**Background**

A builder of assembly stations for engine and gearbox plants needs a fixture-mounted electric nutrunner spindle for safety-critical screws. Several stand side by side in one station. Each joint's torque and angle must be recorded, and friction or wear in the drive must not falsify the torque.

**Goals**

- Working torque 30 Nm, peak 35 Nm, in both directions; top speed 740 rpm. Full torque lasts a second or two per cycle. Loosening at 35 Nm is occasional.
- The socket follows the screw over at least 45 mm, pushing with 10 to 50 N in any attitude.
- The drive end reaches at least 170 mm beyond the station plate throughout this travel.
- One million tightenings at working torque before overhaul.
- A failed section can be exchanged on site. Exchanging the drive must not upset the torque calibration.

**Constraints**

- Station plate: about 25 mm thick, 35 mm bore, two M6 screws 51 mm apart on a line through the bore's centre.
- Sockets: 3/8 inch square, ISO 1174, up to 0.3 kg.
- Pitch between neighbours 60 mm. Square to the row, 80 mm from the axis is free on one side and 30 mm on the other.
- At most 750 mm from rear to drive end, plugs not counted; at most 5 kg.
- Existing controller: one M23 hybrid cable with 320 V three-phase motor supply (10 A peak), resolver and thermistor inputs, 12 V at 0.25 A and one data pair. Its two-channel emergency stop removes motor power; nothing needs holding afterwards.
- Indoors, 5 to 40 °C, dust and oil mist.
- 1,500 a year. A premium product: reliability outranks price.
- The maker is a medium-sized drive builder with machining, gear cutting, grinding, sheet-metal and electronics shops, and outside suppliers for castings, forgings, mouldings, profiles, heat treatment and plating.

# The design

## What the joint and the station demand

The governing load is 35 Nm at the square, both ways, reacted through two M6 screws. The 60 mm pitch governs the section. The screw's 45 mm of travel must be followed with 10 to 50 N.

## Fitting the drive into a 60 mm pitch

**1. Everything lies on one axis.** A motor folded back beside the spindle would shorten it, but length is available. The 20 mm barrel radius plus a 44 mm motor reaches 64 mm from the axis, which leaves 16 mm for electronics and cables. In line, the order is motor, gearbox, transducer, output. The widest point across the row is the flange ears, at about 52 mm.

**2. A fast motor and two planetary stages.** One stage with the same ring and a 13-tooth sun gives 6:1 and needs 35 / 6 = 5.8 Nm. At this diameter the 90 mm, 1.5 Nm stack would grow to about 350 mm and the spindle to some 900 mm. Two stages give (1 + 65/13) × (1 + 65/19) = 26.53.

- Speed: 740 × 26.53 = 19,630 rpm, against the motor's 20,000.
- Peak: 35 / 26.53 = 1.32 Nm before losses, against 1.5 Nm, so the gears must be at least 88% efficient.
- Working: 30 / 26.53 = 1.13 Nm, against 1.2 Nm rated, which asks for 94%. The short duty helps.

**3. The motor housing is our own extrusion.** It is a half round with a raised back that holds a duct beside the 38 mm stator, for the winding's leads and their slack. Each piece is 150.5 mm long, so 1,500 need about 226 m of profile a year. That justifies a die and saves milling a long duct. Aluminium also saves mass. The front 6000 bearing fixes the rotor; the rear 608 floats against a wave spring, so warmth cannot jam it. No brake is fitted, since nothing needs holding.

## Sharing 35 Nm between three small planets

**4. The first carrier floats.** It has no bearing, so its three planets can centre it and share the load. The first sun is cut on the rotor shaft. The second is pressed into the carrier by its own shortened teeth.

**5. The second-stage pins are held at both ends.** Each takes 35 / (3 × 0.0105) = 1,111 N. Held at one end, a 4 mm pin has a 7.7 mm lever: 1,111 × 7.7 / 6.28 = 1,360 MPa. With a support ring, bending falls to about 370 MPa with simply supported ends. The ring is pressed on the pins, bonded and screwed to three posts. Carrier and ring are reamed together, because uneven holes would tilt the planets.

**6. Gears and bearings.** Suns and planets are 16MnCr5, hobbed and case-hardened. The planets' bores are ground as the needle cages' outer races, which saves a ring in a 12 to 14 mm wheel. Both stages run in one broached ring of 42CrMo4. The second sun's teeth have a 0.02 degree lead correction that wind-up removes in tightening. It makes loosening the harder direction.

## Measuring after the gears

**7. A gauged shaft between gearbox and output.** Motor current includes gear losses. A gauged housing would need no rotating electronics, but it would also carry the overhung motor: about 1.4 kg × 9.81 × 0.2 m = 2.7 Nm of bending. The shaft runs in two bearings, with splines at both ends that leave end play, so thrust stays out of it.

The gauge neck is 11 mm: 16 × 35,000 / (π × 11³) = 134 MPa, or about 1.7 mV/V from four gauges at ±45 degrees. The weakest section is the 10.6 mm input neck, at 150 MPa, against about 0.58 × 750 = 435 MPa at yield for quenched and tempered 42CrMo4. Fatigue at its shoulders is still to be calculated.

**8. No brushes.** Slip rings would wear and shed dust beside the gauges. A rotary transformer carries power in and readings out. A magnet ring and read head give the angle. The board that reads the gauges turns with the shaft; the amplifier board sits in a box on the transducer, so a new motor or gearbox leaves the calibration alone.

## Joints that turn apart but cannot slip

**9. Threads where torque is small, teeth where it is large.** Only the stator's reaction, at most 1.5 Nm, crosses the motor's M40 × 1 threads. The full 35 Nm crosses from gearbox to transducer, so a 60-tooth face coupling sits under a ring nut with right- and left-hand threads. Its 6 degree pitch lines motor and box up within 3 degrees.

**10. Into the station plate.** A dowel takes the torque from transducer to output flange: 35 / 0.021 = 1,670 N, or 133 MPa in shear. Its radial slot leaves centring to the pilot. At 10 Nm each M6 screw clamps with about 8.3 kN; two at 25.5 mm hold about 64 Nm by friction at 0.15. Oily faces, at 0.1, hold only 42 Nm before the scatter of tightening, so they must be degreased. For transport, sleeves under the screws take the plate's place.

## Following the screw

**11. Only the key moves.** Sliding the whole spindle would mean moving about 4 kg, whose weight alone is 39 N. Instead a fluted key slides 50 mm in a quenched steel sleeve and keeps about 24 mm engaged at both ends of its travel. The 9.5 mm square sees 35,000 / (0.208 × 9.5³) = 196 MPa, and more at the socket pin's hole, whose fatigue must be worked out before release.

**12. Spring and stops.** A 1.2 mm wire spring with 29 active coils gives 0.35 N/mm: 21 N with the key out, 38 N with it in. Moving weight shifts this to about 16 and 43 N at the worst attitudes, which leaves 6 N for friction. A 1.3 mm wire with 27 coils, at 0.52 N/mm and as hard on the buffer, would leave only 1 N. At 38 N the wire sees about 720 MPa, so the spring is shot-peened. Friction in the flutes under torque comes on top and must be tested. The sum is against it: the flanks bear at a radius of about 6 mm, so with grease, at a friction of 0.1, 1 Nm already brakes the key with 0.1 × 1 / 0.006 = 17 N, more than the 16 N that push it out at the worst attitude. The 6 N are used up at 6 × 0.006 / 0.1 = 0.36 Nm, so the push holds for a freely running screw and not much more. Before release the buyer must say up to what torque the push must hold. If 0.36 Nm is not enough, a ball spline must replace the flutes; whether a ball spline for 35 Nm fits inside a tube that passes the plate's 35 mm bore must still be checked. The model still has the flutes. A key let go releases about 30 N × 0.05 m = 1.5 J, or 1.7 J pointing down, which a rubber buffer must take. Two thin ball bearings hold the sleeve at the flange, and a greased bronze bush steadies it near the tube's mouth. The tube runs 112 mm beyond a 25 mm plate, so the square still stands 191 mm out when the key is pressed in.

## Leads and sealing

The outside connectors all face the rear, clear of neighbours. The cap's leads to the motor have a turn of slack and end in keyed plugs, or for earth in a ring lug; a hairpin in the duct lets the bearing plate come off. A link cable runs beside the motor to the box, whose three board sockets have 5, 4 and 6 poles so they cannot be swapped. O-rings seal the module joints, a lip seal the tube's mouth and a foam gasket the box.

## Making 1,500 a year

- Turned from bar or tube: shafts, carriers, steel housings, flanges, sleeve, key, nut, bushes. Gear teeth are hobbed or broached, the sleeve's blind spline is shaped and the face coupling is milled; bearing seats on the shafts are ground.
- Milled from block: rear cap, bearing plate, side box. The volume is low for casting dies.
- Laser-cut: covers, end washer, gasket.
- Bought: motor and resolver elements, rotary transformer, gauges, encoder, bearings, pins, retaining rings, seals, connectors, screws.

## Assembly and service

1. Bond the stator in its housing. Build the rotor into the motor flange and screw it in.
2. Fit rear bearing, wave spring and bearing plate; null and clamp the resolver; plug in and close the cap.
3. Build both carriers and load them into the gear housing. The end washer closes it.
4. Gauge the measuring shaft, fit it with coils and bearings, add the box, and calibrate both ways.
5. Build tube, key, spring and sleeve into the output flange. The free spring stands 36 mm out of the sleeve and is pressed in with its seat.
6. Join gearbox to motor, draw the transducer on with the ring nut, bolt on the output, and connect the link cable.

Service reverses step 6 with hook and pin spanners and a hexagon key. Carrier and support ring are replaced only as a pair.

## Check against the brief

| Target | Verdict |
|---|---|
| 30 / 35 Nm, both ways | To be tested: needs 94% / 88% gear efficiency |
| 740 rpm | Met, at 19,630 motor rpm of 20,000 |
| Follow 45 mm, 10 to 50 N | Travel met: 50 mm. Push missed under torque, by the sum, and still to be tested: about 16 to 43 N before friction in the flutes, which takes 17 N at 1 Nm and leaves 10 N only up to 0.36 Nm |
| Reach 170 mm throughout the travel | Met: 191 mm beyond a 25 mm plate with the key in, 241 mm with it out |
| Length 750 mm | Met: 665 mm, or 681 mm over the main socket |
| 60 mm pitch; 80 and 30 mm beside | Met: 52 mm; about 70 mm at the cable's bow, and 26 mm |
| 5 kg | Met on estimates of 3.9 to 4.3 kg; to be weighed |
| Plate, socket and controller interfaces | Met in size: 34.97 mm pilot, M6 screws 51 mm apart, 9.5 mm square, M23 socket; about 0.13 A of the 0.25 A at 12 V. Open: the motor's maker must confirm its peak current against 10 A |
| One million tightenings | To be tested: estimated flank stress 1,440 MPa at 30 Nm, against 1,760 MPa for a million load cycles. Each output turn loads a sun tooth 3 × 65 / 19 = 10 times, so turns at full torque must be counted; spring and needle cages need life sums too |
| Occasional loosening at 35 Nm | To be tested: estimated 1,870 MPa, too much for regular use |
| Torque and angle, free of drive friction | To be tested: the gears lie before the gauges, but some bearings, the bush and the seal after them |
| Exchange by section, calibration kept | Met: the gauges and their electronics stay with the transducer |
| Temperature, dust, oil mist | To be tested: the sliding key has no seal of its own, and needs a wiper if dust gets in |
| Premium cost level | Not costed |

Still open are the thin torque margin, for which the motor stack must grow if the gears fall short (69 mm of length are left), and the weaker loosening direction, for which the buyer must say how many loosenings to expect. The drag of the measuring shaft's front bearing and the output's bearings, bush and seal, which lie after the gauges, must be measured and the buyer asked what error is allowed. With about 1 mm of metal between its spanner holes and its thread, the ring nut must be checked for its 50 Nm or made thicker. The buffer may touch its bore when it bulges; if drop tests show damage, it must be reshaped.

design.py (build123d, millimetres) builds the pieces and their assembly, and ends with product, the parts list, where each made piece names the folder of its shop programs. Its other words: bodies: what moves as one, the first standing still; joins: how the copies of a body hold; joints: a tree, each at 0 in the pose drawn; stops: copies that meet at the end of a range; couples: gears, screws, belts and cables; springs: their two ends; cables: drawn only; order: each copy with the way it comes from, and how far; show: about six seconds of the product at work; stands: false if it is held, hung or bolted down; mounted: what a wall, door or bench holds; planet: wheels on a carrier; part_of: the larger machine; yearly: how many are made in a year; spec: the ratings, loads, sizes and flows of such a product; drives: what moves each axis; tools: tool points with their payload; tolerances: datums, sizes and fits that matter, by piece. Part 1 of 3:

FILE: design.py
"""Electric tightening spindle, 35 Nm: servo motor, two-stage planetary gearbox, torque and angle transducer, sprung output.

Places along the spindle are stations: millimetres from the motor's rear face. Each piece has its z along the spindle,
from its own rear face, and its x toward the side that carries the box.
"""

import math
from collections import namedtuple

from build123d import *


# One diameter of a turned piece, up to station `to`: chamfers at its start and end, a thread's pitch (negative: left hand),
# and how many times longer than deep the chamfers are.
Step = namedtuple("Step", "d to lead trail pitch ground taper", defaults=(0, 0, 0, False, 1))
Turned = namedtuple("Turned", "start outside inside", defaults=((),))
Gear = namedtuple("Gear", "teeth shift backlash")
Stage = namedtuple("Stage", "sun planet")
Bearing = namedtuple("Bearing", "name bore d width land")
SnapRing = namedtuple("SnapRing", "name groove thick wide")
Thread = namedtuple("Thread", "d pitch clearance")

# ---------------------------------------------------------------- common sizes
AXIS_HEIGHT = 26
EDGE, LEAD_IN, THREAD_LEAD = 0.3, 0.5, 0.7
PILOT_PLAY, GLUE_GAP, CLIP_PLAY, BEARING_FIT = 0.03, 0.04, 0.1, 0.006
FINE_PITCH, RELIEF, RELIEF_OVER = 1, 2, 0.4
CORD, CORD_DEPTH, CORD_GROOVE = 1.5, 1.15, 2  # O-rings squeezed by 23%
RAMP = 3  # the 18 degree cones that close an O-ring or a snap ring on its way in
M25, M3, M5, M6 = Thread(2.5, 0.45, 2.7), Thread(3, 0.5, 3.4), Thread(5, 0.8, 5.5), Thread(6, 1, 6.6)
SUNK_HEAD_D = 4.7  # ISO 14581 M2.5
SAFETY_WASHER_D, SAFETY_WASHER_THICK = 5.5, 0.45  # serrated on both faces, for an M3 cap screw
CENTRE_D = 3  # 60 degree centre holes of the ground shafts
SEAT_CORNER = 0.2  # the radius at the shoulder of a turned bearing seat, which the bearing's own corner clears (ISO 582)

# Ball bearings, with C3 clearance where press fits and the rotor's warmth close them, and snap rings for shafts (SW) and bores (SB)
B608 = Bearing("ball bearing 608-2Z C3 8x22x7", 8, 22, 7, 12.5)
B6000 = Bearing("ball bearing 6000-2Z C3 10x26x8", 10, 26, 8, 15.1)
B6003 = Bearing("ball bearing 6003-2Z C3 17x35x10", 17, 35, 10, 22.8)
B6902 = Bearing("BEARING 6902", 15, 28, 7, 19.2)
B6704 = Bearing("ball bearing 6704-2RS 20x27x4", 20, 27, 4, 22.4)
SW10, SW15 = SnapRing("SW 10", 9.5, 0.8, 1.3), SnapRing("SW 15", 14.4, 1.2, 1.75)
SW17, SW20 = SnapRing("SW 17", 16.4, 1.2, 1.75), SnapRing("SW 20", 19.2, 1.2, 1.75)
SB15, SB26 = SnapRing("SB 15", 15.6, 1.2, 1.75), SnapRing("SB 26", 26.8, 1.2, 1.75)
SB27, SB34, SB35 = SnapRing("SB 27", 27.8, 1.2, 1.75), SnapRing("SB 34", 35, 1.5, 2.3), SnapRing("SB 35", 36, 1.5, 2.3)


def slot_of(ring):
    """The width of a snap ring's groove."""
    return ring.thick + CLIP_PLAY


# ---------------------------------------------------------------- motor
MOTOR_D, MOTOR_BACK, MOTOR_BEVEL = 44, 28, 3
CAP_END, PLATE_END, HOUSING_END, FLANGE_SHOULDER, MOTOR_END = 47, 51, 201.5, 203, 220
CAP_CHAMFER, SEAM = 1.5, 0.4
CAP_FLOOR, CAP_ROOM_D, CAP_BAY_X, CAP_CHANNEL, CAP_BOSS_D, CAP_CORNER, CAP_BLEND = 5, 39, 16, 23, 7, 6, 1.5
REGISTER_D, REGISTER_HEIGHT, REGISTER_DEPTH, REGISTER_PLAY = 40, 1.5, 1.7, 0.15
DUCT_TOP, DUCT_WIDTH, DUCT_CORNER, PROFILE_BORE, SPIGOT_D = 25.5, 14, 2, 28, 29
CORNER_SCREWS = [(21, side * 15.5) for side in (1, -1)]
INNER_SCREW_R, INNER_SCREW_ANGLE, EARTH_ANGLE, LUG_ANGLE = 17.3, 135, 60, -28
CAP_SCREW_LENGTH, CAP_SCREW_BORE, CAP_SCREW_SINK, EARTH_SCREW_LENGTH = 55, 6, 3.5, 12
HOUSING_TAP_DEPTH, M3_DEPTH, M25_DEPTH = 8, 7, 5.5
LUG_THICK, LUG_TAIL, LUG_BARREL = 0.8, 5, 6
EARTH_WASHER_D, EARTH_WASHER_BORE, EARTH_WASHER_THICK = 6, 3.2, 0.4  # DIN 6798
MAIN_THREAD_D, LINK_THREAD_D, LINK_SOCKET_X = 20, 10, 19.5
LINK_HOLE_D, LINK_FLANGE, LINK_FLANGE_WIDE, LINK_FLANGE_LONG = 10, 2, 12, 23  # two screws clock the socket, and with it the angled plug
LINK_SCREWS = [(LINK_SOCKET_X, side * 8) for side in (1, -1)]
POWER_X, POWER_HIGH, POWER_WIDE, POWER_CORNER, POWER_PITCH, POWER_PLAY = 19.5, 7.4, 10.5, 1.3, 3, 0.2  # the winding's connector
PLUGS_START, POWER_START, POWER_END, PANEL_AT, RECESS_X = 35.5, 43, 60, 49, 15
LOOP_START, LOOP_END, HAIRPIN_AT, HAIRPIN_R = 17, 30, 105, 5  # the leads' slack in the cap and in the duct

STATOR_D, STATOR_BORE, STACK_START, STACK_END = 38, 20, 88, 178
WINDING_D, WINDING_BORE, WINDING_LENGTH, WINDING_ROOM = 36, 23, 10, 1
ROTOR_D, ROTOR_BORE, BALANCE_D, BALANCE_LENGTH = 19, 14, 18, 5
RESOLVER_D, RESOLVER_BORE, RESOLVER_ROTOR_D, RESOLVER_SEAT_D, RESOLVER_START, RESOLVER_END = 26.5, 15, 14.4, 6, 43, 56.5  # size 10
FLAT_X, FLAT_END, FLAT_PLAY = 2.6, 53, 0.02  # the shaft's flat clocks the resolver's rotor
HEADER_X, HEADER_HIGH, HEADER_WIDE, HEADER_START = -10.3, 4.5, 10, 40  # the resolver's connector
# The clamp bridges the shaft's nut; slackened, it lets the resolver's stator turn 25 degrees either way to be nulled
CLAMP_LONG, CLAMP_WIDE, CLAMP_THICK, CLAMP_SPAN, CLAMP_RELIEF, CLAMP_SCREW_LENGTH = 38, 10, 7.5, 16, 4.5, 14
CLAMP_SCREWS = [(0, side * 16.3) for side in (1, -1)]
WAVE_START, WAVE_D, WAVE_BORE, WAVE_STRIP, WAVE_TURNS, WAVES = 58.5, 21.6, 18, 0.3, 6, 3.5
WAVE_SQUEEZE = 0.2  # the spring is 9 long when free, and presses with 45 N; only the last of its squeeze is drawn
REAR_BEARING_AT, FRONT_BEARING_AT, PLATE_BORE = 63, 193, 16
SPIGOT_END = REAR_BEARING_AT + B608.width
HOUSING_THREAD_D, FLANGE_START, FLANGE_THREAD_START = 40, 189.5, 194
GEARBOX_START, GEARBOX_PILOT_D, GEARBOX_THREAD_D, FLANGE_CORD_AT, FLANGE_THREAD_AT = 206, 38.5, 40, 209, 214.5
FLANGE_HOLE_AT, FLANGE_HOLE_ANGLE = 206, 270  # for a hook spanner

# ---------------------------------------------------------------- gearing: (1 + 65 / 13) x (1 + 65 / 19) = 26.53
MODULE, PRESSURE_ANGLE, ROOT_FILLET, PLANETS = 0.5, 20, 0.17, 3
RING = Gear(65, -0.3, -0.03)
FIRST, SECOND = Stage(Gear(13, 0.3, 0.04), Gear(26, -0.3, 0.04)), Stage(Gear(19, 0.3, 0.04), Gear(23, -0.3, 0.04))
CASE_DEPTH, PLANET_CASE_DEPTH = 0.2 * MODULE, 0.18  # deeper on the planets, whose bores are the needles' races
LEAD_CORRECTION = 0.02  # degrees of right-hand helix on the second sun, which its wind-up undoes in tightening; drawn straight
INPUT_SPLINE, OUTPUT_SPLINE, SPLINE_PLAY = Gear(24, 0, 0.04), Gear(32, -0.2, 0.04), 0.12  # involute splines


def ratio_of(stage):
    return 1 + RING.teeth / stage.sun.teeth


def tip_d(gear):
    return MODULE * (gear.teeth + 2 + 2 * gear.shift)


def root_d(gear):
    return MODULE * (gear.teeth - 2.5 + 2 * gear.shift)


RING_BORE, RING_START, CARRIER_D, SUN_NECK_D = 31.5, 210, 30.6, 5.4
SUN_NOSE_D, SUN_NOSE_END = 6, 252.3  # stops the second sun from walking out of its carrier
STUB_D, STUB_BORE, STUB_PRESS, STUB_FLANK_PLAY = 10.2, 9.3, 0.04, 0.04  # the second sun's shortened teeth are its spline in the first carrier
PIN_D, PIN_PRESS, CAGE_D, CAGE_LENGTH, SHIM_D, SHIM_THICK, SHIM_PLAY = 4, 0.02, 7, 7, 8, 0.5, 0.1
NEEDLE_PLAY = 0.01  # needle cage K4x7x7: the planet's bore is G6, the pin a roller of 0 to 0.002 under size
END_WASHER_D, END_WASHER_THICK, END_WASHER_BORE, SUPPORT_BORE, LOCK_BORE = 33.6, 1, 10, 12, 34
FIRST_AT, FIRST_WIDTH, FIRST_PIN_AT, FIRST_PIN_LENGTH = 210.3, 8, 210.7, 13.8
FIRST_CARRIER_AT = FIRST_AT + FIRST_WIDTH + SHIM_THICK + 2 * SHIM_PLAY
FIRST_CARRIER_END, SUPPORT_START, SUPPORT_FACE, SUPPORT_BOSS_D = 225, 225.3, 226.3, 15.5
SECOND_AT, SECOND_WIDTH, SECOND_PIN_AT, SECOND_PIN_LENGTH = 232, 14, 227.5, 23.8
PAD_HEIGHT, PAD_PLAY = 1, 0.05  # the support ring is pressed on the pins and bonded to the posts, between which its pads nest
PADS_END = SECOND_AT - SHIM_THICK - 2 * SHIM_PLAY
POSTS_START = PADS_END - PAD_HEIGHT
POSTS_END = SECOND_AT + SECOND_WIDTH + SHIM_THICK + 2 * SHIM_PLAY
POST_R, POST_ANGLE, POST_D, POST_BORE, PLANET_ROOM_D, POST_CORNER, SUPPORT_SINK, SUPPORT_SCREW_LENGTH = 11.3, 60, 30, 15, 13.2, 0.8, 3, 6
CARRIER_PLATE_END, GEAR_BEARING_AT, CARRIER_END = 251.7, 252.5, 265
GEAR_BEARING_END = GEAR_BEARING_AT + B6003.width
GEAR_SEAT_D = B6003.d - 0.02  # N6 on the bearing

BARREL_D, BARREL_START, BARREL_END, BARREL_NECK_D = 40, 222.5, 252, 36
BARREL_HOLES, BARREL_HOLE_AT, BARREL_HOLE_ANGLE, SPANNER_D, SPANNER_DEPTH = 4, 227, 75, 3, 1.5
NUT_D, NUT_START, NUT_END, NUT_HOLES, NUT_HOLE_AT, NUT_HOLE_ANGLE, NUT_HOLE_D = 45, 255, 275, 8, 270.5, 12, 3.5
JOINT_AT, NUT_RELIEF_AT, CROWN_D, CROWN_BORE, CROWN_ROOT = 269, 264, 38.6, 36.2, 1.1
# A Hirth coupling under the ring nut carries the reaction torque, finds its own mesh, and lets the motor be lined up with the box within 3 degrees
HIRTH_TEETH, HIRTH_ANGLE, HIRTH_TIP = 60, 60, 0.7
HIRTH_SLOPE = math.tan(math.radians(90 / HIRTH_TEETH)) / math.tan(math.radians(HIRTH_ANGLE / 2))  # of the gaps' roots, from the axis outward
PILOT_BUSH_AT, PILOT_CORD_AT, PILOT_BUSH_END, PILOT_BUSH_BORE, PILOT_SEAT_D, PILOT_BUSH_PLAY, PILOT_BUSH_PRESS = 262.7, 263.6, 275.5, 26, 28.6, 0.08, 0.05

# ---------------------------------------------------------------- transducer
NECK_D, NECK_END, EARS_START, EARS_END = 34, 278, 376, 389
EAR_R, EAR_TIP, EAR_ANGLE, EAR_SCREW_R, EAR_CHAMFER = 32, 9, 135, 25.5, 0.7
TRANSDUCER_START = JOINT_AT - HIRTH_TIP
# A dowel in a radial slot and the pilot carry the reaction torque into the output flange
DOWEL_D, DOWEL_LENGTH, DOWEL_SEAT, DOWEL_R, DOWEL_ANGLE, DOWEL_SLOT, DOWEL_SLOT_DEPTH, PIN_SLIP = 4, 12, 7, 21, 115, 4.6, 5.5, 0.03
SHAFT_START, SHAFT_BODY_AT, SHAFT_END, INPUT_NECK_D, OUTPUT_NECK_D = 253, 272, 401, 10.6, 14.4
SHAFT_BEARING_AT, ANGLE_RING_D, ANGLE_RING_LENGTH, ANGLE_HUB_D, ANGLE_HUB_LENGTH = 284, 29, 10, 18, 2
ANGLE_RING_AT = SHAFT_BEARING_AT + B6902.width
GAUGE_NECK_D, GAUGE_NECK_AT, GAUGE_NECK_LENGTH, GAUGE_FILLET, SHAFT_COLLAR_D = 11, 306, 18, 2.5, 17
GAUGES, GAUGE_LENGTH, GAUGE_ARC, GAUGE_THICK = 4, 6, 50, 0.2
ROTOR_BOARD_AT, ROTOR_BOARD_D, ROTOR_BOARD_THICK, ROTOR_BOARD_BORE, SENSOR_BORE = 330, 29.8, 1, 17.2, 31
PAD_R, GAUGE_PAD_ANGLES, COIL_PAD_ANGLES, BOARD_SHOULDER_D, COIL_SHOULDER_D = 12.5, (-15, -5, 5, 15), (165, 175, 185, 195), 18.4, 21.6
COIL_AT, COIL_LENGTH, COIL_SEAT_D, COIL_ROTOR_D, COIL_GAP, COIL_D, COIL_PLAY = 333.5, 22, 20, 26, 0.3, 33, 0.04
COIL_SCREW_AT, COIL_SCREW_LENGTH, COIL_KEYWAY, COIL_KEYWAY_X = 352, 4, 3.1, 15.7  # a set screw clocks and holds the fixed coil
COIL_LEAD_AT, COIL_LEAD_HOLE, COIL_HEADER, COIL_HEADER_X, COIL_PLUG_X = 338, 8.1, (4, 6), 14.3, 33  # its lead is plugged in from the box
FIXED_BEARING_AT = 368
FIXED_BEARING_END = FIXED_BEARING_AT + B6003.width
HEAD_AT, HEAD_D, HEAD_FLANGE_D, HEAD_EAR, HEAD_PAD_X, HEAD_FLANGE_THICK, HEAD_TIP_X, HEAD_TOP_X = 297, 8, 10, 8.5, 19, 3, 15, 25
HEAD_PAD_MARGIN, HEAD_WINDOW = 6, 12

BOX_START, SADDLE_START, COVER_END, BOX_END = 272.5, 287, 364, 373
BOX_FOOT_X, BOX_UNDER_X, BOX_TOP_X, BOX_SOCKET_X, BOX_CORNER = 15.8, 26, 57, 43.5, 1
BOX_BEVEL, BOX_STEP, BOX_STEP_X = 1.2, 0.5, 29
BOX_WIDTH, BOX_WALL, POCKET_START, POCKET_END, POCKET_CORNER = 26, 2, 279.5, 357.5, 5.5
BOX_FLOOR_X, LEDGE_X, WELL_START, WELL_END = 29, 37.5, 288.5, 350.5
SADDLE_SCREWS, SADDLE_SEAT_X, SADDLE_SCREW_LENGTH = (316, 347), 24.4, 8
COVER_THICK, SMALL_SCREW_LENGTH, BOX_THREAD_DEPTH = 2, 6, 5.2
GASKET_THICK, REBATE_DEPTH, REBATE_ROOM = 1.5, 1, 0.3  # the cover seats on metal at both ends and squeezes the foam by a third
COVER_SCREWS = [(at, side * 9) for at in (275.5, 361) for side in (1, -1)]
BOARD_THICK, BOARD_PLAY, BOARD_CORNER, BOARD_SLOT, BOARD_SLOT_WIDTH = 1.6, 0.5, 5, 9, 5
BOARD_SCREWS = [(at, side * 6) for at in (284, 353.5) for side in (1, -1)]
LINK_PLUG_AT, ANGLE_PLUG_AT, COIL_PLUG_AT, CORE_PITCH = 291, 307, 347, 1.25
LINK_POLES, ANGLE_POLES, COIL_POLES = 5, 4, 6  # no two of the board's plugs are alike, so that its leads can't be swapped

# ---------------------------------------------------------------- output
OUTPUT_START, OUTPUT_CORD_AT, OUTPUT_FACE, PILOT_D, PILOT_END = 382, 384, 399, 35, 423
DIMPLE_D, DIMPLE_AT, DIMPLE_ANGLE = 2, 418, 84
TUBE_D, TUBE_END, TUBE_HOLE_AT, TUBE_HOLE_ANGLE, TUBE_HOLE_DEPTH = 33, 536, 533, 40, 1.2
TUBE_START, TUBE_BORE, TUBE_PILOT_D, TUBE_THREAD_D, TUBE_THREAD_AT = 408, 25, 28, 30, 413
OUTPUT_BEARING_AT, OUTPUT_BEARINGS = 392, 2
OUTPUT_BEARING_END = OUTPUT_BEARING_AT + OUTPUT_BEARINGS * B6704.width
BUSH_AT, BUSH_LENGTH, BUSH_D, BUSH_PRESS, SEAL_AT, SEAL_D, SEAL_LENGTH, SEAL_GRIP = 513, 18, 26, 0.04, 531.5, 28, 4, 0.3
SLEEVE_D, SLEEVE_PLAY, COLLAR_D, COLLAR_START, SLEEVE_END, COLLAR_CHAMFER = 22, 0.1, 24, 542, 554, 3
SLEEVE_START, SLEEVE_BORE, CHIP_ROOM_AT, CHIP_ROOM_D, SEAT_AT, NOSE_AT = 388, 15, 402, 17.4, 410.5, 530
KEY_D, KEY_SHOULDER, KEY_END, FLUTES, FLUTE_WIDTH, FLUTE_END, KEY_TRAVEL = 14.5, 654, 665, 6, 4, 648, 50
FLUTE_FLOOR, FLUTE_ROOT, NOSE_BORE, KEY_PLAY, KEY_TAP_DEPTH = 5.1, 0.5, 11.7, 0.15, 12
FLUTE_RIM = math.sqrt(KEY_D ** 2 - FLUTE_WIDTH ** 2) / 2  # the height at which a flute's flanks meet the key's skin
SQUARE_AF, SQUARE_D, SQUARE_PIN_D, SQUARE_PIN_FROM_END = 9.5, 12.6, 3, 5.5  # ISO 1174 drive square 10 (3/8 inch)
SEAT_THICK, SEAT_NOSE, GUIDE_D, GUIDE_FLANGE_D, GUIDE_FLANGE, GUIDE_SOCKET, GUIDE_SOCKET_DEPTH = 2, 3, 10, 14.5, 3, 5, 4
BUFFER_D, BUFFER_BORE, BUFFER_LENGTH = 13, 8, 16  # 90 Shore A: it gives 5.3 mm under the 1.5 J of a key that is let go with its socket
STOP_WASHER_D, STOP_WASHER_THICK, GUIDE_NECK_D, GUIDE_THREAD = 14, 1, 7.9, 10
SPRING_D, SPRING_WIRE, SPRING_COILS, SPRING_FREE = 14, 1.2, 29, 158  # shot-peened; 21 N fitted, 38 N fully in
BUFFER_AT = NOSE_AT - STOP_WASHER_THICK - BUFFER_LENGTH
SPRING_START, SPRING_END = SEAT_AT + SEAT_THICK, BUFFER_AT - GUIDE_FLANGE
GUIDE_START = SPRING_START + SEAT_NOSE + KEY_TRAVEL
LOCK_WASHER_D, LOCK_WASHER_THICK, LOCK_WASHERS = 9.9, 1.6, 2  # DIN 7980
SPACER_COLLAR_D, SPACER_COLLAR_END, SPACER_D, SPACER_END, SPACER_BORE, FLANGE_SCREW_LENGTH = 10, 408, 8, 428.5, 6.3, 50

# ---------------------------------------------------------------- connectors and link cable
MAIN_PLUG_D, MAIN_COUPLING_D, MAIN_NUT_START, MAIN_NUT_END, MAIN_PLUG_START, MAIN_FLUTES = 27, 23, -28, -4, -86, 16  # M23
BOOT_START, STUB_START, MAIN_SOCKET_DEPTH, LINK_SOCKET_DEPTH = -171, -185, 12, 9
LINK_COUPLING_D, LINK_PITCH, LINK_NUT_D, LINK_NUT_LENGTH, LINK_GRIP, LINK_BODY_D, LINK_CABLE_D = 9, 0.5, 11, 14, 5, 10.4, 5  # M9
MOTOR_NUT_END, BOX_NUT_END, STRAIGHT_BODY, RELIEF_LENGTH, ELBOW_BODY, ELBOW_LEG = -10.5, 262, 13.5, 13, 17.5, 23
STRAIGHT_RIBS, ELBOW_RIBS = 3, 6

# ---------------------------------------------------------------- turned sections: their bores
HOUSING_BORES = Turned(PLATE_END, (), [
    Step(SPIGOT_D, SPIGOT_END + 1, lead=LEAD_IN), Step(PROFILE_BORE, STACK_START - WINDING_LENGTH - WINDING_ROOM),
    Step(WINDING_D + WINDING_ROOM, STACK_START), Step(STATOR_D, FLANGE_THREAD_START - 0.5),
    Step(HOUSING_THREAD_D + RELIEF_OVER, FLANGE_THREAD_START - 0.5 + RELIEF), Step(HOUSING_THREAD_D, HOUSING_END, pitch=FINE_PITCH)])
PLATE_TURNED = Turned(CAP_END - REGISTER_HEIGHT, [
    Step(REGISTER_D - REGISTER_PLAY, CAP_END, lead=SEAM), Step(SPIGOT_D - PILOT_PLAY, SPIGOT_END, trail=LEAD_IN)], [
    Step(RESOLVER_D + PILOT_PLAY, RESOLVER_END, lead=LEAD_IN), Step(PLATE_BORE, WAVE_START), Step(B608.d + BEARING_FIT, SPIGOT_END, trail=LEAD_IN)])
MOTOR_FLANGE = Turned(FLANGE_START, [
    Step(STATOR_D - PILOT_PLAY, FLANGE_THREAD_START, lead=LEAD_IN),
    Step(HOUSING_THREAD_D, FLANGE_SHOULDER - RELIEF, lead=THREAD_LEAD, pitch=FINE_PITCH), Step(HOUSING_THREAD_D - 1.6, FLANGE_SHOULDER),
    Step(MOTOR_D, MOTOR_END, lead=EDGE, trail=LEAD_IN)], [
    Step(B6000.d, FRONT_BEARING_AT - slot_of(SB26), lead=LEAD_IN), Step(SB26.groove, FRONT_BEARING_AT), Step(B6000.d, FRONT_BEARING_AT + B6000.width),
    Step(22, GEARBOX_START), Step(GEARBOX_PILOT_D, FLANGE_CORD_AT), Step(GEARBOX_PILOT_D + 2 * CORD_DEPTH, FLANGE_CORD_AT + CORD_GROOVE),
    Step(GEARBOX_PILOT_D, FLANGE_THREAD_AT - RELIEF, trail=LEAD_IN), Step(GEARBOX_THREAD_D + RELIEF_OVER, FLANGE_THREAD_AT),
    Step(GEARBOX_THREAD_D, MOTOR_END, trail=EDGE, pitch=FINE_PITCH)])
ROTOR_SHAFT = Turned(RESOLVER_START - 3.5, [
    Step(M5.d, RESOLVER_START + 0.5, lead=LEAD_IN, pitch=M5.pitch), Step(3.9, RESOLVER_START + 2),
    Step(RESOLVER_SEAT_D - 0.01, RESOLVER_END, lead=EDGE, ground=True), Step(B608.bore + BEARING_FIT, SPIGOT_END, lead=EDGE, ground=True),
    Step(11, STACK_START - 2 * BALANCE_LENGTH, lead=EDGE), Step(15, STACK_START - BALANCE_LENGTH, lead=LEAD_IN),
    Step(ROTOR_BORE - GLUE_GAP, FRONT_BEARING_AT, trail=LEAD_IN, ground=True),
    Step(B6000.bore + BEARING_FIT, FRONT_BEARING_AT + B6000.width, ground=True), Step(SW10.groove, FRONT_BEARING_AT + B6000.width + slot_of(SW10)),
    Step(B6000.bore + BEARING_FIT, FLANGE_SHOULDER, trail=EDGE, ground=True), Step(SUN_NECK_D, RING_START),
    Step(tip_d(FIRST.sun), FIRST_CARRIER_AT - 0.4, trail=EDGE)])
BALANCE_RING = Turned(0, [Step(BALANCE_D, BALANCE_LENGTH, EDGE, EDGE)], [Step(ROTOR_BORE, BALANCE_LENGTH, EDGE, EDGE)])

GEAR_HOUSING = Turned(GEARBOX_START, [
    Step(GEARBOX_PILOT_D - PILOT_PLAY, FLANGE_THREAD_AT - 1.5, lead=LEAD_IN, ground=True), Step(GEARBOX_THREAD_D, MOTOR_END, THREAD_LEAD, EDGE, pitch=FINE_PITCH),
    Step(BARREL_NECK_D, BARREL_START), Step(BARREL_D, BARREL_END, LEAD_IN, EDGE), Step(BARREL_D - 1.4, BARREL_END + 1.5),
    Step(BARREL_D, NUT_RELIEF_AT + 0.5, LEAD_IN, THREAD_LEAD, pitch=FINE_PITCH), Step(CROWN_D, JOINT_AT + HIRTH_TIP)], [
    Step(LOCK_BORE, RING_START - END_WASHER_THICK - slot_of(SB34), lead=EDGE), Step(SB34.groove, RING_START - END_WASHER_THICK), Step(LOCK_BORE, RING_START),
    Step(RING_BORE, GEAR_BEARING_AT), Step(GEAR_SEAT_D, JOINT_AT - CROWN_ROOT, trail=(CROWN_BORE - GEAR_SEAT_D) / 2, ground=True, taper=RAMP),
    Step(CROWN_BORE, JOINT_AT + HIRTH_TIP)])
FIRST_PLANET = Turned(0, [Step(tip_d(FIRST.planet), FIRST_WIDTH, EDGE, EDGE)], [Step(CAGE_D + NEEDLE_PLAY, FIRST_WIDTH, 0.2, 0.2, ground=True)])
SECOND_PLANET = Turned(0, [Step(tip_d(SECOND.planet), SECOND_WIDTH, EDGE, EDGE)], [Step(CAGE_D + NEEDLE_PLAY, SECOND_WIDTH, 0.2, 0.2, ground=True)])
FIRST_CARRIER = Turned(FIRST_CARRIER_AT, [Step(CARRIER_D, FIRST_CARRIER_END, EDGE, EDGE)], [Step(STUB_BORE, FIRST_CARRIER_END, trail=LEAD_IN)])
SECOND_SUN = Turned(FIRST_CARRIER_AT, [
    Step(STUB_D + STUB_PRESS, FIRST_CARRIER_END, lead=EDGE, ground=True), Step(tip_d(SECOND.sun), SECOND_AT + SECOND_WIDTH + 0.3, trail=EDGE),
    Step(SUN_NOSE_D, SUN_NOSE_END, trail=LEAD_IN)])
SUPPORT_RING = Turned(SUPPORT_START, [
    Step(SUPPORT_BOSS_D, SUPPORT_FACE, lead=EDGE), Step(CARRIER_D, PADS_END, EDGE, EDGE)], [Step(SUPPORT_BORE, PADS_END, EDGE, EDGE)])
OUTPUT_CARRIER = Turned(POSTS_START, [
    Step(CARRIER_D, CARRIER_PLATE_END, trail=EDGE), Step(21, GEAR_BEARING_AT), Step(B6003.bore + BEARING_FIT, GEAR_BEARING_END, ground=True),
    Step(SW17.groove, GEAR_BEARING_END + slot_of(SW17)), Step(B6003.bore + BEARING_FIT, CARRIER_END, trail=EDGE, ground=True)], [
    Step(POST_BORE, POSTS_END), Step(MODULE * (INPUT_SPLINE.teeth - 2), CARRIER_END, trail=LEAD_IN)])
RING_NUT = Turned(NUT_START, [Step(NUT_D, NUT_END, LEAD_IN, LEAD_IN)], [
    Step(BARREL_D, NUT_RELIEF_AT, lead=EDGE, pitch=FINE_PITCH), Step(BARREL_D + RELIEF_OVER, JOINT_AT), Step(BARREL_D, NUT_END, trail=EDGE, pitch=-FINE_PITCH)])

PILOT_BUSH = Turned(PILOT_BUSH_AT, [
    Step(GEAR_SEAT_D - PILOT_BUSH_PLAY, PILOT_CORD_AT, lead=EDGE), Step(B6003.d - 2 * CORD_DEPTH, PILOT_CORD_AT + CORD_GROOVE),
    Step(GEAR_SEAT_D - PILOT_BUSH_PLAY, JOINT_AT + CROWN_ROOT), Step(PILOT_SEAT_D + PILOT_BUSH_PRESS, PILOT_BUSH_END, trail=LEAD_IN)], [
    Step(PILOT_BUSH_BORE, PILOT_BUSH_END, EDGE, EDGE)])
TRANSDUCER_HOUSING = Turned(TRANSDUCER_START, [
    Step(CROWN_D, JOINT_AT + CROWN_ROOT),
    Step(BARREL_D, NUT_END, THREAD_LEAD, EDGE, pitch=-FINE_PITCH), Step(NECK_D, NECK_END), Step(BARREL_D, EARS_END, lead=(BARREL_D - NECK_D) / 2)], [
    Step(CROWN_BORE, JOINT_AT + CROWN_ROOT), Step(PILOT_SEAT_D, SHAFT_BEARING_AT - 1, lead=LEAD_IN),
    Step(B6902.d + BEARING_FIT, ANGLE_RING_AT + 1, trail=LEAD_IN, ground=True),
    Step(SENSOR_BORE, COIL_AT), Step(COIL_D + COIL_PLAY, FIXED_BEARING_AT, trail=EDGE), Step(B6003.d, FIXED_BEARING_END, ground=True),
    Step(SB35.groove, FIXED_BEARING_END + slot_of(SB35)), Step(B6003.d, EARS_END, trail=LEAD_IN, ground=True)])
MEASURING_SHAFT = Turned(SHAFT_START, [
    Step(tip_d(INPUT_SPLINE), CARRIER_END, lead=LEAD_IN), Step(INPUT_NECK_D, SHAFT_BODY_AT),
    Step(B6902.bore + BEARING_FIT, SHAFT_BEARING_AT - slot_of(SW15), lead=LEAD_IN, ground=True), Step(SW15.groove, SHAFT_BEARING_AT),
    Step(B6902.bore + BEARING_FIT, ANGLE_RING_AT + ANGLE_RING_LENGTH, ground=True), Step(SHAFT_COLLAR_D, ROTOR_BOARD_AT + ROTOR_BOARD_THICK, lead=EDGE),
    Step(BOARD_SHOULDER_D, ROTOR_BOARD_AT + ROTOR_BOARD_THICK + 1), Step(COIL_SHOULDER_D, COIL_AT), Step(COIL_SEAT_D - GLUE_GAP, FIXED_BEARING_AT, trail=LEAD_IN, ground=True),
    Step(B6003.bore + BEARING_FIT, FIXED_BEARING_END, ground=True), Step(SW17.groove, FIXED_BEARING_END + slot_of(SW17)),
    Step(B6003.bore + BEARING_FIT, OUTPUT_START - 1, trail=EDGE, ground=True), Step(OUTPUT_NECK_D, SLEEVE_START + 0.5),
    Step(tip_d(OUTPUT_SPLINE), SHAFT_END, trail=LEAD_IN)])

OUTPUT_FLANGE = Turned(OUTPUT_START, [
    Step(B6003.d - PILOT_PLAY, OUTPUT_CORD_AT, lead=LEAD_IN), Step(B6003.d - 2 * CORD_DEPTH, OUTPUT_CORD_AT + CORD_GROOVE), Step(B6003.d - PILOT_PLAY, EARS_END),
    Step(BARREL_D - 2 * EAR_CHAMFER, OUTPUT_FACE), Step(PILOT_D - PILOT_PLAY, PILOT_END, trail=EDGE)], [
    Step(B6704.d, OUTPUT_BEARING_AT - slot_of(SB27), lead=LEAD_IN), Step(SB27.groove, OUTPUT_BEARING_AT), Step(B6704.d, OUTPUT_BEARING_END),
    Step(TUBE_BORE, TUBE_START - 0.5), Step(TUBE_PILOT_D, TUBE_THREAD_AT - 0.5, trail=EDGE), Step(TUBE_THREAD_D + RELIEF_OVER, TUBE_THREAD_AT - 0.5 + RELIEF),
    Step(TUBE_THREAD_D, PILOT_END, trail=EDGE, pitch=FINE_PITCH)])
OUTPUT_TUBE = Turned(TUBE_START, [
    Step(TUBE_PILOT_D - PILOT_PLAY, TUBE_THREAD_AT, lead=LEAD_IN), Step(TUBE_THREAD_D, PILOT_END - RELIEF, lead=THREAD_LEAD, pitch=FINE_PITCH),
    Step(TUBE_THREAD_D - 1.6, PILOT_END), Step(TUBE_D, TUBE_END, trail=LEAD_IN)], [
    Step(TUBE_BORE, BUSH_AT), Step(BUSH_D, SEAL_AT, trail=LEAD_IN), Step(SEAL_D, TUBE_END, trail=EDGE)])
FRONT_BUSH = Turned(0, [Step(BUSH_D + BUSH_PRESS, BUSH_LENGTH, LEAD_IN, LEAD_IN)], [Step(SLEEVE_D, BUSH_LENGTH, LEAD_IN, LEAD_IN)])
DRIVE_SLEEVE = Turned(SLEEVE_START, [
    Step(B6704.bore + BEARING_FIT, OUTPUT_BEARING_AT - slot_of(SW20), lead=LEAD_IN, ground=True), Step(SW20.groove, OUTPUT_BEARING_AT),
    Step(B6704.bore + BEARING_FIT, OUTPUT_BEARING_END, ground=True), Step(SLEEVE_D - SLEEVE_PLAY, COLLAR_START, lead=EDGE, ground=True),
    Step(COLLAR_D, SLEEVE_END, lead=0.8, trail=COLLAR_CHAMFER)], [
    Step(SLEEVE_BORE, CHIP_ROOM_AT, lead=LEAD_IN), Step(CHIP_ROOM_D, CHIP_ROOM_AT + 2.5),
    Step(SLEEVE_BORE, SEAT_AT - slot_of(SB15), lead=(CHIP_ROOM_D - SLEEVE_BORE) / 2, taper=RAMP), Step(SB15.groove, SEAT_AT), Step(SLEEVE_BORE, NOSE_AT), Step(NOSE_BORE, SLEEVE_END, trail=LEAD_IN)])
SLIDING_KEY = Turned(NOSE_AT, [Step(KEY_D, KEY_SHOULDER, LEAD_IN, 0.8, ground=True), Step(SQUARE_D, KEY_END, trail=(SQUARE_D - SQUARE_AF) / 2 + EDGE)])
GUIDE_PIN = Turned(GUIDE_START, [
    Step(GUIDE_D, SPRING_END, lead=LEAD_IN), Step(GUIDE_FLANGE_D, BUFFER_AT, EDGE, EDGE), Step(GUIDE_NECK_D, NOSE_AT, trail=EDGE),
    Step(4.6, NOSE_AT + RELIEF), Step(M6.d, NOSE_AT + GUIDE_THREAD, trail=THREAD_LEAD, pitch=M6.pitch)])
SPRING_SEAT = Turned(SEAT_AT, [Step(SLEEVE_BORE - 0.2, SPRING_START, lead=0.2), Step(GUIDE_D, SPRING_START + SEAT_NOSE, trail=LEAD_IN)])
SCREW_SLEEVE = Turned(OUTPUT_FACE + LOCK_WASHERS * LOCK_WASHER_THICK, [
    Step(SPACER_COLLAR_D, SPACER_COLLAR_END, EDGE, LEAD_IN), Step(SPACER_D, SPACER_END)], [Step(SPACER_BORE, SPACER_END)])


# ---------------------------------------------------------------- sketches that several pieces use
def polar(r, angle):
    return r * math.cos(math.radians(angle)), r * math.sin(math.radians(angle))


def contour(start, steps, side):
    """(r, z) along the outside (side 1) or the bore (side -1) of a turned piece."""
    points, z = [], 0
    for step in steps:
        r, end = step.d / 2, step.to - start
        points += [(r - side * step.lead, z), (r, z + step.taper * step.lead), (r, end - step.taper * step.trail), (r - side * step.trail, end)]
        z = end
    return [p for k, p in enumerate(points) if k == 0 or math.dist(p, points[k - 1]) > 1e-6]


def length_of(piece):
    return (piece.outside or piece.inside)[-1].to - piece.start


def half_section(piece):
    """What is revolved: the metal between outside and bore, or the bore alone if no outside is given."""
    axis = [(0, 0), (0, length_of(piece))]
    bore = contour(piece.start, piece.inside, -1) if piece.inside else axis
    skin = contour(piece.start, piece.outside, 1) if piece.outside else axis
    with BuildSketch(Plane.XZ) as section:
        Polygon(*skin, *reversed(bore), align=None)
    return section.sketch


def ring_section(d, bore, length):
    return half_section(Turned(0, [Step(d, length)], [Step(bore, length)]))


def motor_outline():
    """A half round, two flats and a bevelled back."""
    with BuildSketch() as outline:
        Circle(MOTOR_D / 2)
        Rectangle(MOTOR_BACK, MOTOR_D, align=(Align.MIN, Align.CENTER))
        chamfer(outline.vertices().group_by(Axis.X)[-1], MOTOR_BEVEL)
    return outline.sketch


def ear_outline():
    """The barrel's circle with two ears tangent to it."""
    reach = math.hypot(EAR_R, EAR_TIP / 2)
    x, y = polar(BARREL_D / 2, math.degrees(math.atan2(EAR_TIP / 2, EAR_R) + math.acos(BARREL_D / 2 / reach)))
    with BuildSketch() as outline:
        with BuildLine():
            for way in (1, -1):
                Polyline((way * x, -way * y), (way * EAR_R, -way * EAR_TIP / 2), (way * EAR_R, way * EAR_TIP / 2), (way * x, way * y))
                ThreePointArc((way * x, way * y), (0, way * BARREL_D / 2), (-way * x, way * y))
        make_face()
    return outline.sketch.rotate(Axis.Z, EAR_ANGLE)


def flank(gear, low, high, count):
    """(r, angle from the tooth's middle) up one involute flank, from radius low to radius high."""
    alpha, pitch_r = math.radians(PRESSURE_ANGLE), MODULE * gear.teeth / 2
    base = pitch_r * math.cos(alpha)
    half = (MODULE * (math.pi / 2 + 2 * gear.shift * math.tan(alpha)) - gear.backlash) / 2 / pitch_r + math.tan(alpha) - alpha
    radii = [max(low, base) + (high - max(low, base)) * k / (count - 1) for k in range(count)]
    points = [(r, math.degrees(half - math.tan(math.acos(base / r)) + math.acos(base / r))) for r in radii]
    return ([(low, points[0][1])] if low < base else []) + points


def teeth_outline(gear, root, tip, turn=0):
    """A toothed outline between two diameters, with a gap on +x."""
    side, pitch = flank(gear, root / 2, tip / 2, 3), 360 / gear.teeth
    with BuildSketch() as outline:
        with BuildLine():
            for k in range(gear.teeth):
                middle = turn + (k + 0.5) * pitch
                for way in (-1, 1):
                    points = [polar(r, middle + way * angle) for r, angle in side]
                    ThreePointArc(*points[-3:])
                    if len(points) > 3:
                        Line(*points[:2])
                ThreePointArc(*[polar(tip / 2, middle + way * side[-1][1]) for way in (-1, 0, 1)])
                ThreePointArc(*[polar(root / 2, middle + angle) for angle in (side[0][1], pitch / 2, pitch - side[0][1])])
        make_face()
    return outline.sketch


def tooth_gaps(gear, z=0):
    """What the hob takes out of a blank."""
    with BuildSketch(Plane.XY.offset(z)) as gaps:
        Circle(tip_d(gear) / 2 + 1)
        add(teeth_outline(gear, root_d(gear), tip_d(gear) + 0.1), mode=Mode.SUBTRACT)
        fillet(gaps.vertices().filter_by(lambda v: math.hypot(v.X, v.Y) < root_d(gear) / 2 + 0.01), ROOT_FILLET)
    return gaps.sketch


def inner_teeth(gear, bore, turn=0):
    """The broach for a ring gear or splined hub: gear, root and tip diameter, turn."""
    return gear, bore - 0.2, tip_d(gear) + MODULE / 2, turn


RING_BROACH = inner_teeth(RING, RING_BORE, 180 / RING.teeth)
INPUT_BROACH = inner_teeth(INPUT_SPLINE._replace(backlash=INPUT_SPLINE.backlash - SPLINE_PLAY), OUTPUT_CARRIER.inside[-1].d)
SUN_TURN = 180 / SECOND.sun.teeth  # the second planets' teeth are odd in number, so their sun has a tooth on +x
STUB_BROACH = (SECOND.sun._replace(backlash=SECOND.sun.backlash - STUB_FLANK_PLAY), STUB_BORE - 0.2, STUB_D, SUN_TURN)
OUTPUT_BROACH = inner_teeth(OUTPUT_SPLINE._replace(backlash=OUTPUT_SPLINE.backlash - SPLINE_PLAY), SLEEVE_BORE)


def nose_outline():
    """The splined hole in which the key slides."""
    with BuildSketch() as outline:
        Circle((KEY_D + KEY_PLAY) / 2)
        with PolarLocations(KEY_D / 2, FLUTES):
            Rectangle(KEY_D / 2, FLUTE_WIDTH - KEY_PLAY, mode=Mode.SUBTRACT)
        Circle(NOSE_BORE / 2 - 0.05)
    return outline.sketch


def hirth_gap():
    """One gap of the coupling, along +x; z = 0 is the pitch plane, and the teeth point up."""
    inner, outer = CROWN_BORE / 2 - 0.2, CROWN_D / 2 + 0.2
    high = HIRTH_TIP + HIRTH_SLOPE * outer + 0.05
    half = high * math.tan(math.radians(HIRTH_ANGLE / 2))
    with BuildPart() as gap:
        with BuildSketch(Plane.YZ.offset(inner)):
            with Locations((0, -HIRTH_SLOPE * inner)):
                Polygon((0, 0), (half, high), (-half, high), align=None)
        extrude(amount=outer - inner, dir=(1, 0, -HIRTH_SLOPE))
    return gap.part


def drilled_depth(thread, depth):
    """How far the core drill's full diameter goes under a blind thread."""
    return depth + 3 * thread.pitch


def tap_hole(thread, depth):
    """A blind tapped hole, going down from z = 0."""
    core, deep = (thread.d - thread.pitch) / 2, drilled_depth(thread, depth)
    with BuildPart() as hole:
        with BuildSketch(Plane.XZ):
            Polygon((0, 0), (0, -deep - 0.6 * core), (core, -deep), (core, -depth), (thread.d / 2, -depth), (thread.d / 2, 0), align=None)
        revolve(axis=Axis.Z)
    return hole.part


def spanner_hole():
    """Drilled, with a chamfered mouth, going down from z = 0."""
    r = SPANNER_D / 2
    with BuildPart() as hole:
        with BuildSketch(Plane.XZ):
            Polygon((0, EDGE), (0, -SPANNER_DEPTH - 0.6 * r), (r, -SPANNER_DEPTH), (r, -EDGE), (r + 2 * EDGE, EDGE), align=None)
        revolve(axis=Axis.Z)
    return hole.part


def centre_hole():
    """Going down from z = 0."""
    with BuildPart() as hole:
        Cone(0, CENTRE_D / 2, CENTRE_D / 2 / math.tan(math.radians(30)), align=(Align.CENTER, Align.CENTER, Align.MAX))
    return hole.part


def rear_face(z=0):
    """A face that looks to the rear; its x is the piece's."""
    return Plane((0, 0, z), x_dir=(1, 0, 0), z_dir=(0, 0, -1))


def radial(r, angle, z):
    """A place on a barrel that looks outward; its x runs along the spindle."""
    return Plane((*polar(r, angle), z), x_dir=(0, 0, 1), z_dir=(*polar(1, angle), 0))


def pins_of(stage):
    return [polar(MODULE * (stage.sun.teeth + stage.planet.teeth) / 2, angle) for angle in PLANET_ANGLES]


CAP_SCREWS = CORNER_SCREWS + [polar(INNER_SCREW_R, side * INNER_SCREW_ANGLE) for side in (1, -1)]
EARTH_POINT = polar(INNER_SCREW_R, EARTH_ANGLE)
EAR_SCREWS = [polar(EAR_SCREW_R, EAR_ANGLE + turn) for turn in (0, 180)]
DOWEL_POINT = polar(DOWEL_R, DOWEL_ANGLE)
PLANET_ANGLES = [k * 360 / PLANETS for k in range(PLANETS)]
FIRST_PINS, SECOND_PINS = pins_of(FIRST), pins_of(SECOND)
POSTS = [polar(POST_R, angle + POST_ANGLE) for angle in PLANET_ANGLES]
BARREL_HOLE_ANGLES = [BARREL_HOLE_ANGLE + k * 360 / BARREL_HOLES for k in range(BARREL_HOLES)]
NUT_HOLE_ANGLES = [NUT_HOLE_ANGLE + k * 360 / NUT_HOLES for k in range(NUT_HOLES)]
TUBE_HOLE_ANGLES = [TUBE_HOLE_ANGLE, TUBE_HOLE_ANGLE + 180]
GAUGE_ANGLES = [(k - 1) * 360 / GAUGES for k in range(GAUGES)]
FLUTE_ANGLES = [k * 360 / FLUTES for k in range(FLUTES)]


# ---------------------------------------------------------------- motor
def cap_room():
    """Round the resolver, with a bay for the earth lug and a channel for the winding's connector."""
    with BuildSketch() as room:
        Circle(CAP_ROOM_D / 2)
        Rectangle(CAP_BAY_X, CAP_ROOM_D, align=(Align.MIN, Align.CENTER))
        Rectangle(DUCT_TOP, CAP_CHANNEL, align=(Align.MIN, Align.CENTER))
        with Locations(CAP_SCREWS[2:]):
            Circle(CAP_BOSS_D / 2, mode=Mode.SUBTRACT)
        fillet(room.vertices().filter_by(lambda v: abs(v.X) > 1 and math.hypot(v.X, v.Y) > CAP_ROOM_D / 2 - 0.1 and abs(abs(v.Y) - CAP_CHANNEL / 2) + abs(v.X - CAP_BAY_X) > 0.1), CAP_CORNER)
        fillet(room.vertices().filter_by(lambda v: abs(abs(v.Y) - CAP_CHANNEL / 2) + abs(v.X - CAP_BAY_X) < 0.1), CAP_BLEND)
    return room.sketch


def make_rear_cap():
    with BuildPart() as cap:
        extrude(motor_outline(), CAP_END)
        chamfer(cap.edges().group_by(Axis.Z)[0], CAP_CHAMFER)
        chamfer(cap.edges().group_by(Axis.Z)[-1], SEAM)
        extrude(Pos(0, 0, CAP_FLOOR) * cap_room(), CAP_END, mode=Mode.SUBTRACT)
        with Locations((0, 0, CAP_END)):
            Hole(REGISTER_D / 2, REGISTER_DEPTH)
        with Locations(rear_face()):
            Hole(MAIN_THREAD_D / 2, CAP_FLOOR + 1)
            with Locations((LINK_SOCKET_X, 0)):
                Hole(LINK_HOLE_D / 2, CAP_FLOOR + 1)
            with Locations(LINK_SCREWS):
                Hole(M25.d / 2, CAP_FLOOR + 1)
            with Locations(CAP_SCREWS):
                CounterBoreHole(M3.clearance / 2, CAP_SCREW_BORE / 2, CAP_SCREW_SINK)
    return cap.part


def power_outline(margin=0):
    """The body of the winding's connector, grown by a margin."""
    with BuildSketch() as outline:
        with Locations((POWER_X, 0)):
            RectangleRounded(POWER_HIGH + 2 * margin, POWER_WIDE + 2 * margin, POWER_CORNER + margin)
    return outline.sketch


def power_recess():
    with BuildSketch() as recess:
        with Locations((RECESS_X, 0)):
            RectangleRounded(DUCT_TOP - RECESS_X, DUCT_WIDTH, DUCT_CORNER, align=(Align.MIN, Align.CENTER))
    return recess.sketch


def make_bearing_plate():
    start = PLATE_TURNED.start
    with BuildPart() as plate:
        extrude(Pos(0, 0, CAP_END - start) * motor_outline(), PLATE_END - CAP_END)
        chamfer(plate.edges().group_by(Axis.Z)[0], SEAM)
        revolve(half_section(PLATE_TURNED._replace(inside=())), Axis.Z)
        revolve(half_section(PLATE_TURNED._replace(outside=())), Axis.Z, mode=Mode.SUBTRACT)
        extrude(power_recess(), PANEL_AT - start, mode=Mode.SUBTRACT)
        extrude(power_outline(POWER_PLAY / 2), PLATE_END - start, mode=Mode.SUBTRACT)
        with Locations(*CAP_SCREWS, EARTH_POINT):
            Hole(M3.clearance / 2)
        with Locations(CLAMP_SCREWS):
            Hole(M25.d / 2)
    return plate.part


def clamp_outline():
    with BuildSketch() as outline:
        SlotOverall(CLAMP_LONG, CLAMP_WIDE, rotation=90)
    return outline.sketch


def make_resolver_clamp():
    with BuildPart() as clamp:
        extrude(clamp_outline(), CLAMP_THICK)
        with BuildSketch(Plane.XY.offset(CLAMP_THICK)):
            Rectangle(2 * CLAMP_WIDE, CLAMP_SPAN)
        extrude(amount=-CLAMP_RELIEF, mode=Mode.SUBTRACT)
        with Locations(CLAMP_SCREWS):
            Hole(M25.clearance / 2)
    return clamp.part

def housing_void():
    """The extrusion's hollow: the bore, and the duct that carries the winding's leads."""
    with BuildSketch() as void:
        Circle(PROFILE_BORE / 2)
        Rectangle(DUCT_TOP, DUCT_WIDTH, align=(Align.MIN, Align.CENTER))
        fillet(void.vertices().filter_by(lambda v: v.X > 0), DUCT_CORNER)
    return void.sketch


def make_motor_housing():
    length = length_of(HOUSING_BORES)
    with BuildPart() as housing:
        extrude(motor_outline(), length)
        extrude(housing_void(), length, mode=Mode.SUBTRACT)
        revolve(half_section(HOUSING_BORES), Axis.Z, mode=Mode.SUBTRACT)
        with Locations([rear_face().shift_origin((x, y, 0)) for x, y in [*CAP_SCREWS, EARTH_POINT]]):
            add(tap_hole(M3, HOUSING_TAP_DEPTH), mode=Mode.SUBTRACT)
        with Locations((0, 0, length)), Locations(CORNER_SCREWS):
            add(tap_hole(M25, M25_DEPTH), mode=Mode.SUBTRACT)
    return housing.part


def make_duct_cover():
    thick = FLANGE_SHOULDER - HOUSING_END
    with BuildPart() as cover:
        extrude(motor_outline(), thick)
        Hole((HOUSING_THREAD_D + RELIEF_OVER) / 2)
        with Locations((0, 0, thick)), Locations(CORNER_SCREWS):
            CounterSinkHole(M25.clearance / 2, SUNK_HEAD_D / 2, counter_sink_angle=90)
    return cover.part


def make_motor_flange():
    with BuildPart() as flange:
        revolve(half_section(MOTOR_FLANGE), Axis.Z)
        with Locations(radial(MOTOR_D / 2, FLANGE_HOLE_ANGLE, FLANGE_HOLE_AT - FLANGE_START)):
            Hole(SPANNER_D / 2, SPANNER_DEPTH)
    return flange.part


ROTOR_TEETH = (RING_START - ROTOR_SHAFT.start, length_of(ROTOR_SHAFT))


def make_rotor_shaft():
    with BuildPart() as shaft:
        revolve(half_section(ROTOR_SHAFT), Axis.Z)
        extrude(tooth_gaps(FIRST.sun, ROTOR_TEETH[0]), ROTOR_TEETH[1] - ROTOR_TEETH[0], mode=Mode.SUBTRACT)
        with BuildSketch(), Locations((FLAT_X, 0)):
            Rectangle(RESOLVER_SEAT_D, RESOLVER_SEAT_D, align=(Align.MIN, Align.CENTER))
        extrude(amount=FLAT_END - ROTOR_SHAFT.start, mode=Mode.SUBTRACT)
        with Locations(rear_face(), (0, 0, length_of(ROTOR_SHAFT))):
            add(centre_hole(), mode=Mode.SUBTRACT)
    return shaft.part


def make_balance_ring():
    with BuildPart() as ring:
        revolve(half_section(BALANCE_RING), Axis.Z)
    return ring.part


# ---------------------------------------------------------------- gearbox
def make_gear_housing():
    start = GEAR_HOUSING.start
    with BuildPart() as housing:
        revolve(half_section(GEAR_HOUSING), Axis.Z)
        extrude(Pos(0, 0, RING_START - start) * teeth_outline(*RING_BROACH), GEAR_BEARING_AT - RING_START, mode=Mode.SUBTRACT)
        with Locations([radial(BARREL_D / 2, angle, BARREL_HOLE_AT - start) for angle in BARREL_HOLE_ANGLES]):
            add(spanner_hole(), mode=Mode.SUBTRACT)
        with Locations((0, 0, JOINT_AT - start)), PolarLocations(0, HIRTH_TEETH):
            add(hirth_gap(), mode=Mode.SUBTRACT)
    return housing.part


def planet(blank, gear):
    with BuildPart() as wheel:
        revolve(half_section(blank), Axis.Z)
        extrude(tooth_gaps(gear), length_of(blank), mode=Mode.SUBTRACT)
    return wheel.part


def make_first_planet():
    return planet(FIRST_PLANET, FIRST.planet)


def make_second_planet():
    return planet(SECOND_PLANET, SECOND.planet)


def make_second_sun():
    with BuildPart() as sun:
        revolve(half_section(SECOND_SUN), Axis.Z)
        extrude(tooth_gaps(SECOND.sun), length_of(SECOND_SUN), mode=Mode.SUBTRACT)
    return sun.part


def make_first_carrier():
    with BuildPart() as carrier:
        revolve(half_section(FIRST_CARRIER), Axis.Z)
        extrude(teeth_outline(*STUB_BROACH), length_of(FIRST_CARRIER), mode=Mode.SUBTRACT)
        with Locations(FIRST_PINS):
            Hole((PIN_D - PIN_PRESS) / 2)
    return carrier.part


def post_outline():
    """The three posts that stand between the planets."""
    with BuildSketch() as posts:
        Circle(POST_D / 2)
        Circle(POST_BORE / 2, mode=Mode.SUBTRACT)
        with Locations(SECOND_PINS):
            Circle(PLANET_ROOM_D / 2, mode=Mode.SUBTRACT)
        fillet(posts.vertices(), POST_CORNER)
    return posts.sketch


def make_output_carrier():
    posts_high = POSTS_END - POSTS_START
    with BuildPart() as carrier:
        revolve(Pos(0, 0, posts_high) * half_section(Turned(POSTS_END, OUTPUT_CARRIER.outside, OUTPUT_CARRIER.inside[1:])), Axis.Z)
        extrude(teeth_outline(*INPUT_BROACH), length_of(OUTPUT_CARRIER), mode=Mode.SUBTRACT)
        with Locations(rear_face(posts_high)), Locations(SECOND_PINS):
            Hole((PIN_D - PIN_PRESS) / 2, GEAR_BEARING_AT - POSTS_END)
        extrude(post_outline(), posts_high)
        with Locations(rear_face()), Locations(POSTS):
            add(tap_hole(M3, M3_DEPTH), mode=Mode.SUBTRACT)
    return carrier.part


def post_seats():
    """What is cut away round the support ring's pads."""
    with BuildSketch() as seats:
        Circle(CARRIER_D / 2 + 1)
        with Locations(SECOND_PINS):
            Circle((PLANET_ROOM_D - PAD_PLAY) / 2, mode=Mode.SUBTRACT)
    return seats.sketch


def make_support_ring():
    with BuildPart() as ring:
        revolve(half_section(SUPPORT_RING), Axis.Z)
        extrude(Pos(0, 0, POSTS_START - SUPPORT_START) * post_seats(), PAD_HEIGHT, mode=Mode.SUBTRACT)
        with Locations(SECOND_PINS):
            Hole((PIN_D - PIN_PRESS) / 2)
        with Locations(rear_face(SUPPORT_FACE - SUPPORT_START)), Locations(POSTS):
            CounterBoreHole(M3.clearance / 2, CAP_SCREW_BORE / 2, SUPPORT_SINK)
    return ring.part


def make_end_washer():
    with BuildPart() as washer:
        revolve(ring_section(END_WASHER_D, END_WASHER_BORE, END_WASHER_THICK), Axis.Z)
    return washer.part


def make_ring_nut():
    with BuildPart() as nut:
        revolve(half_section(RING_NUT), Axis.Z)
        with Locations([radial(NUT_D / 2, angle, NUT_HOLE_AT - NUT_START) for angle in NUT_HOLE_ANGLES]):
            Hole(NUT_HOLE_D / 2, SPANNER_DEPTH)
    return nut.part


# ---------------------------------------------------------------- transducer
def make_pilot_bush():
    with BuildPart() as bush:
        revolve(half_section(PILOT_BUSH), Axis.Z)
    return bush.part
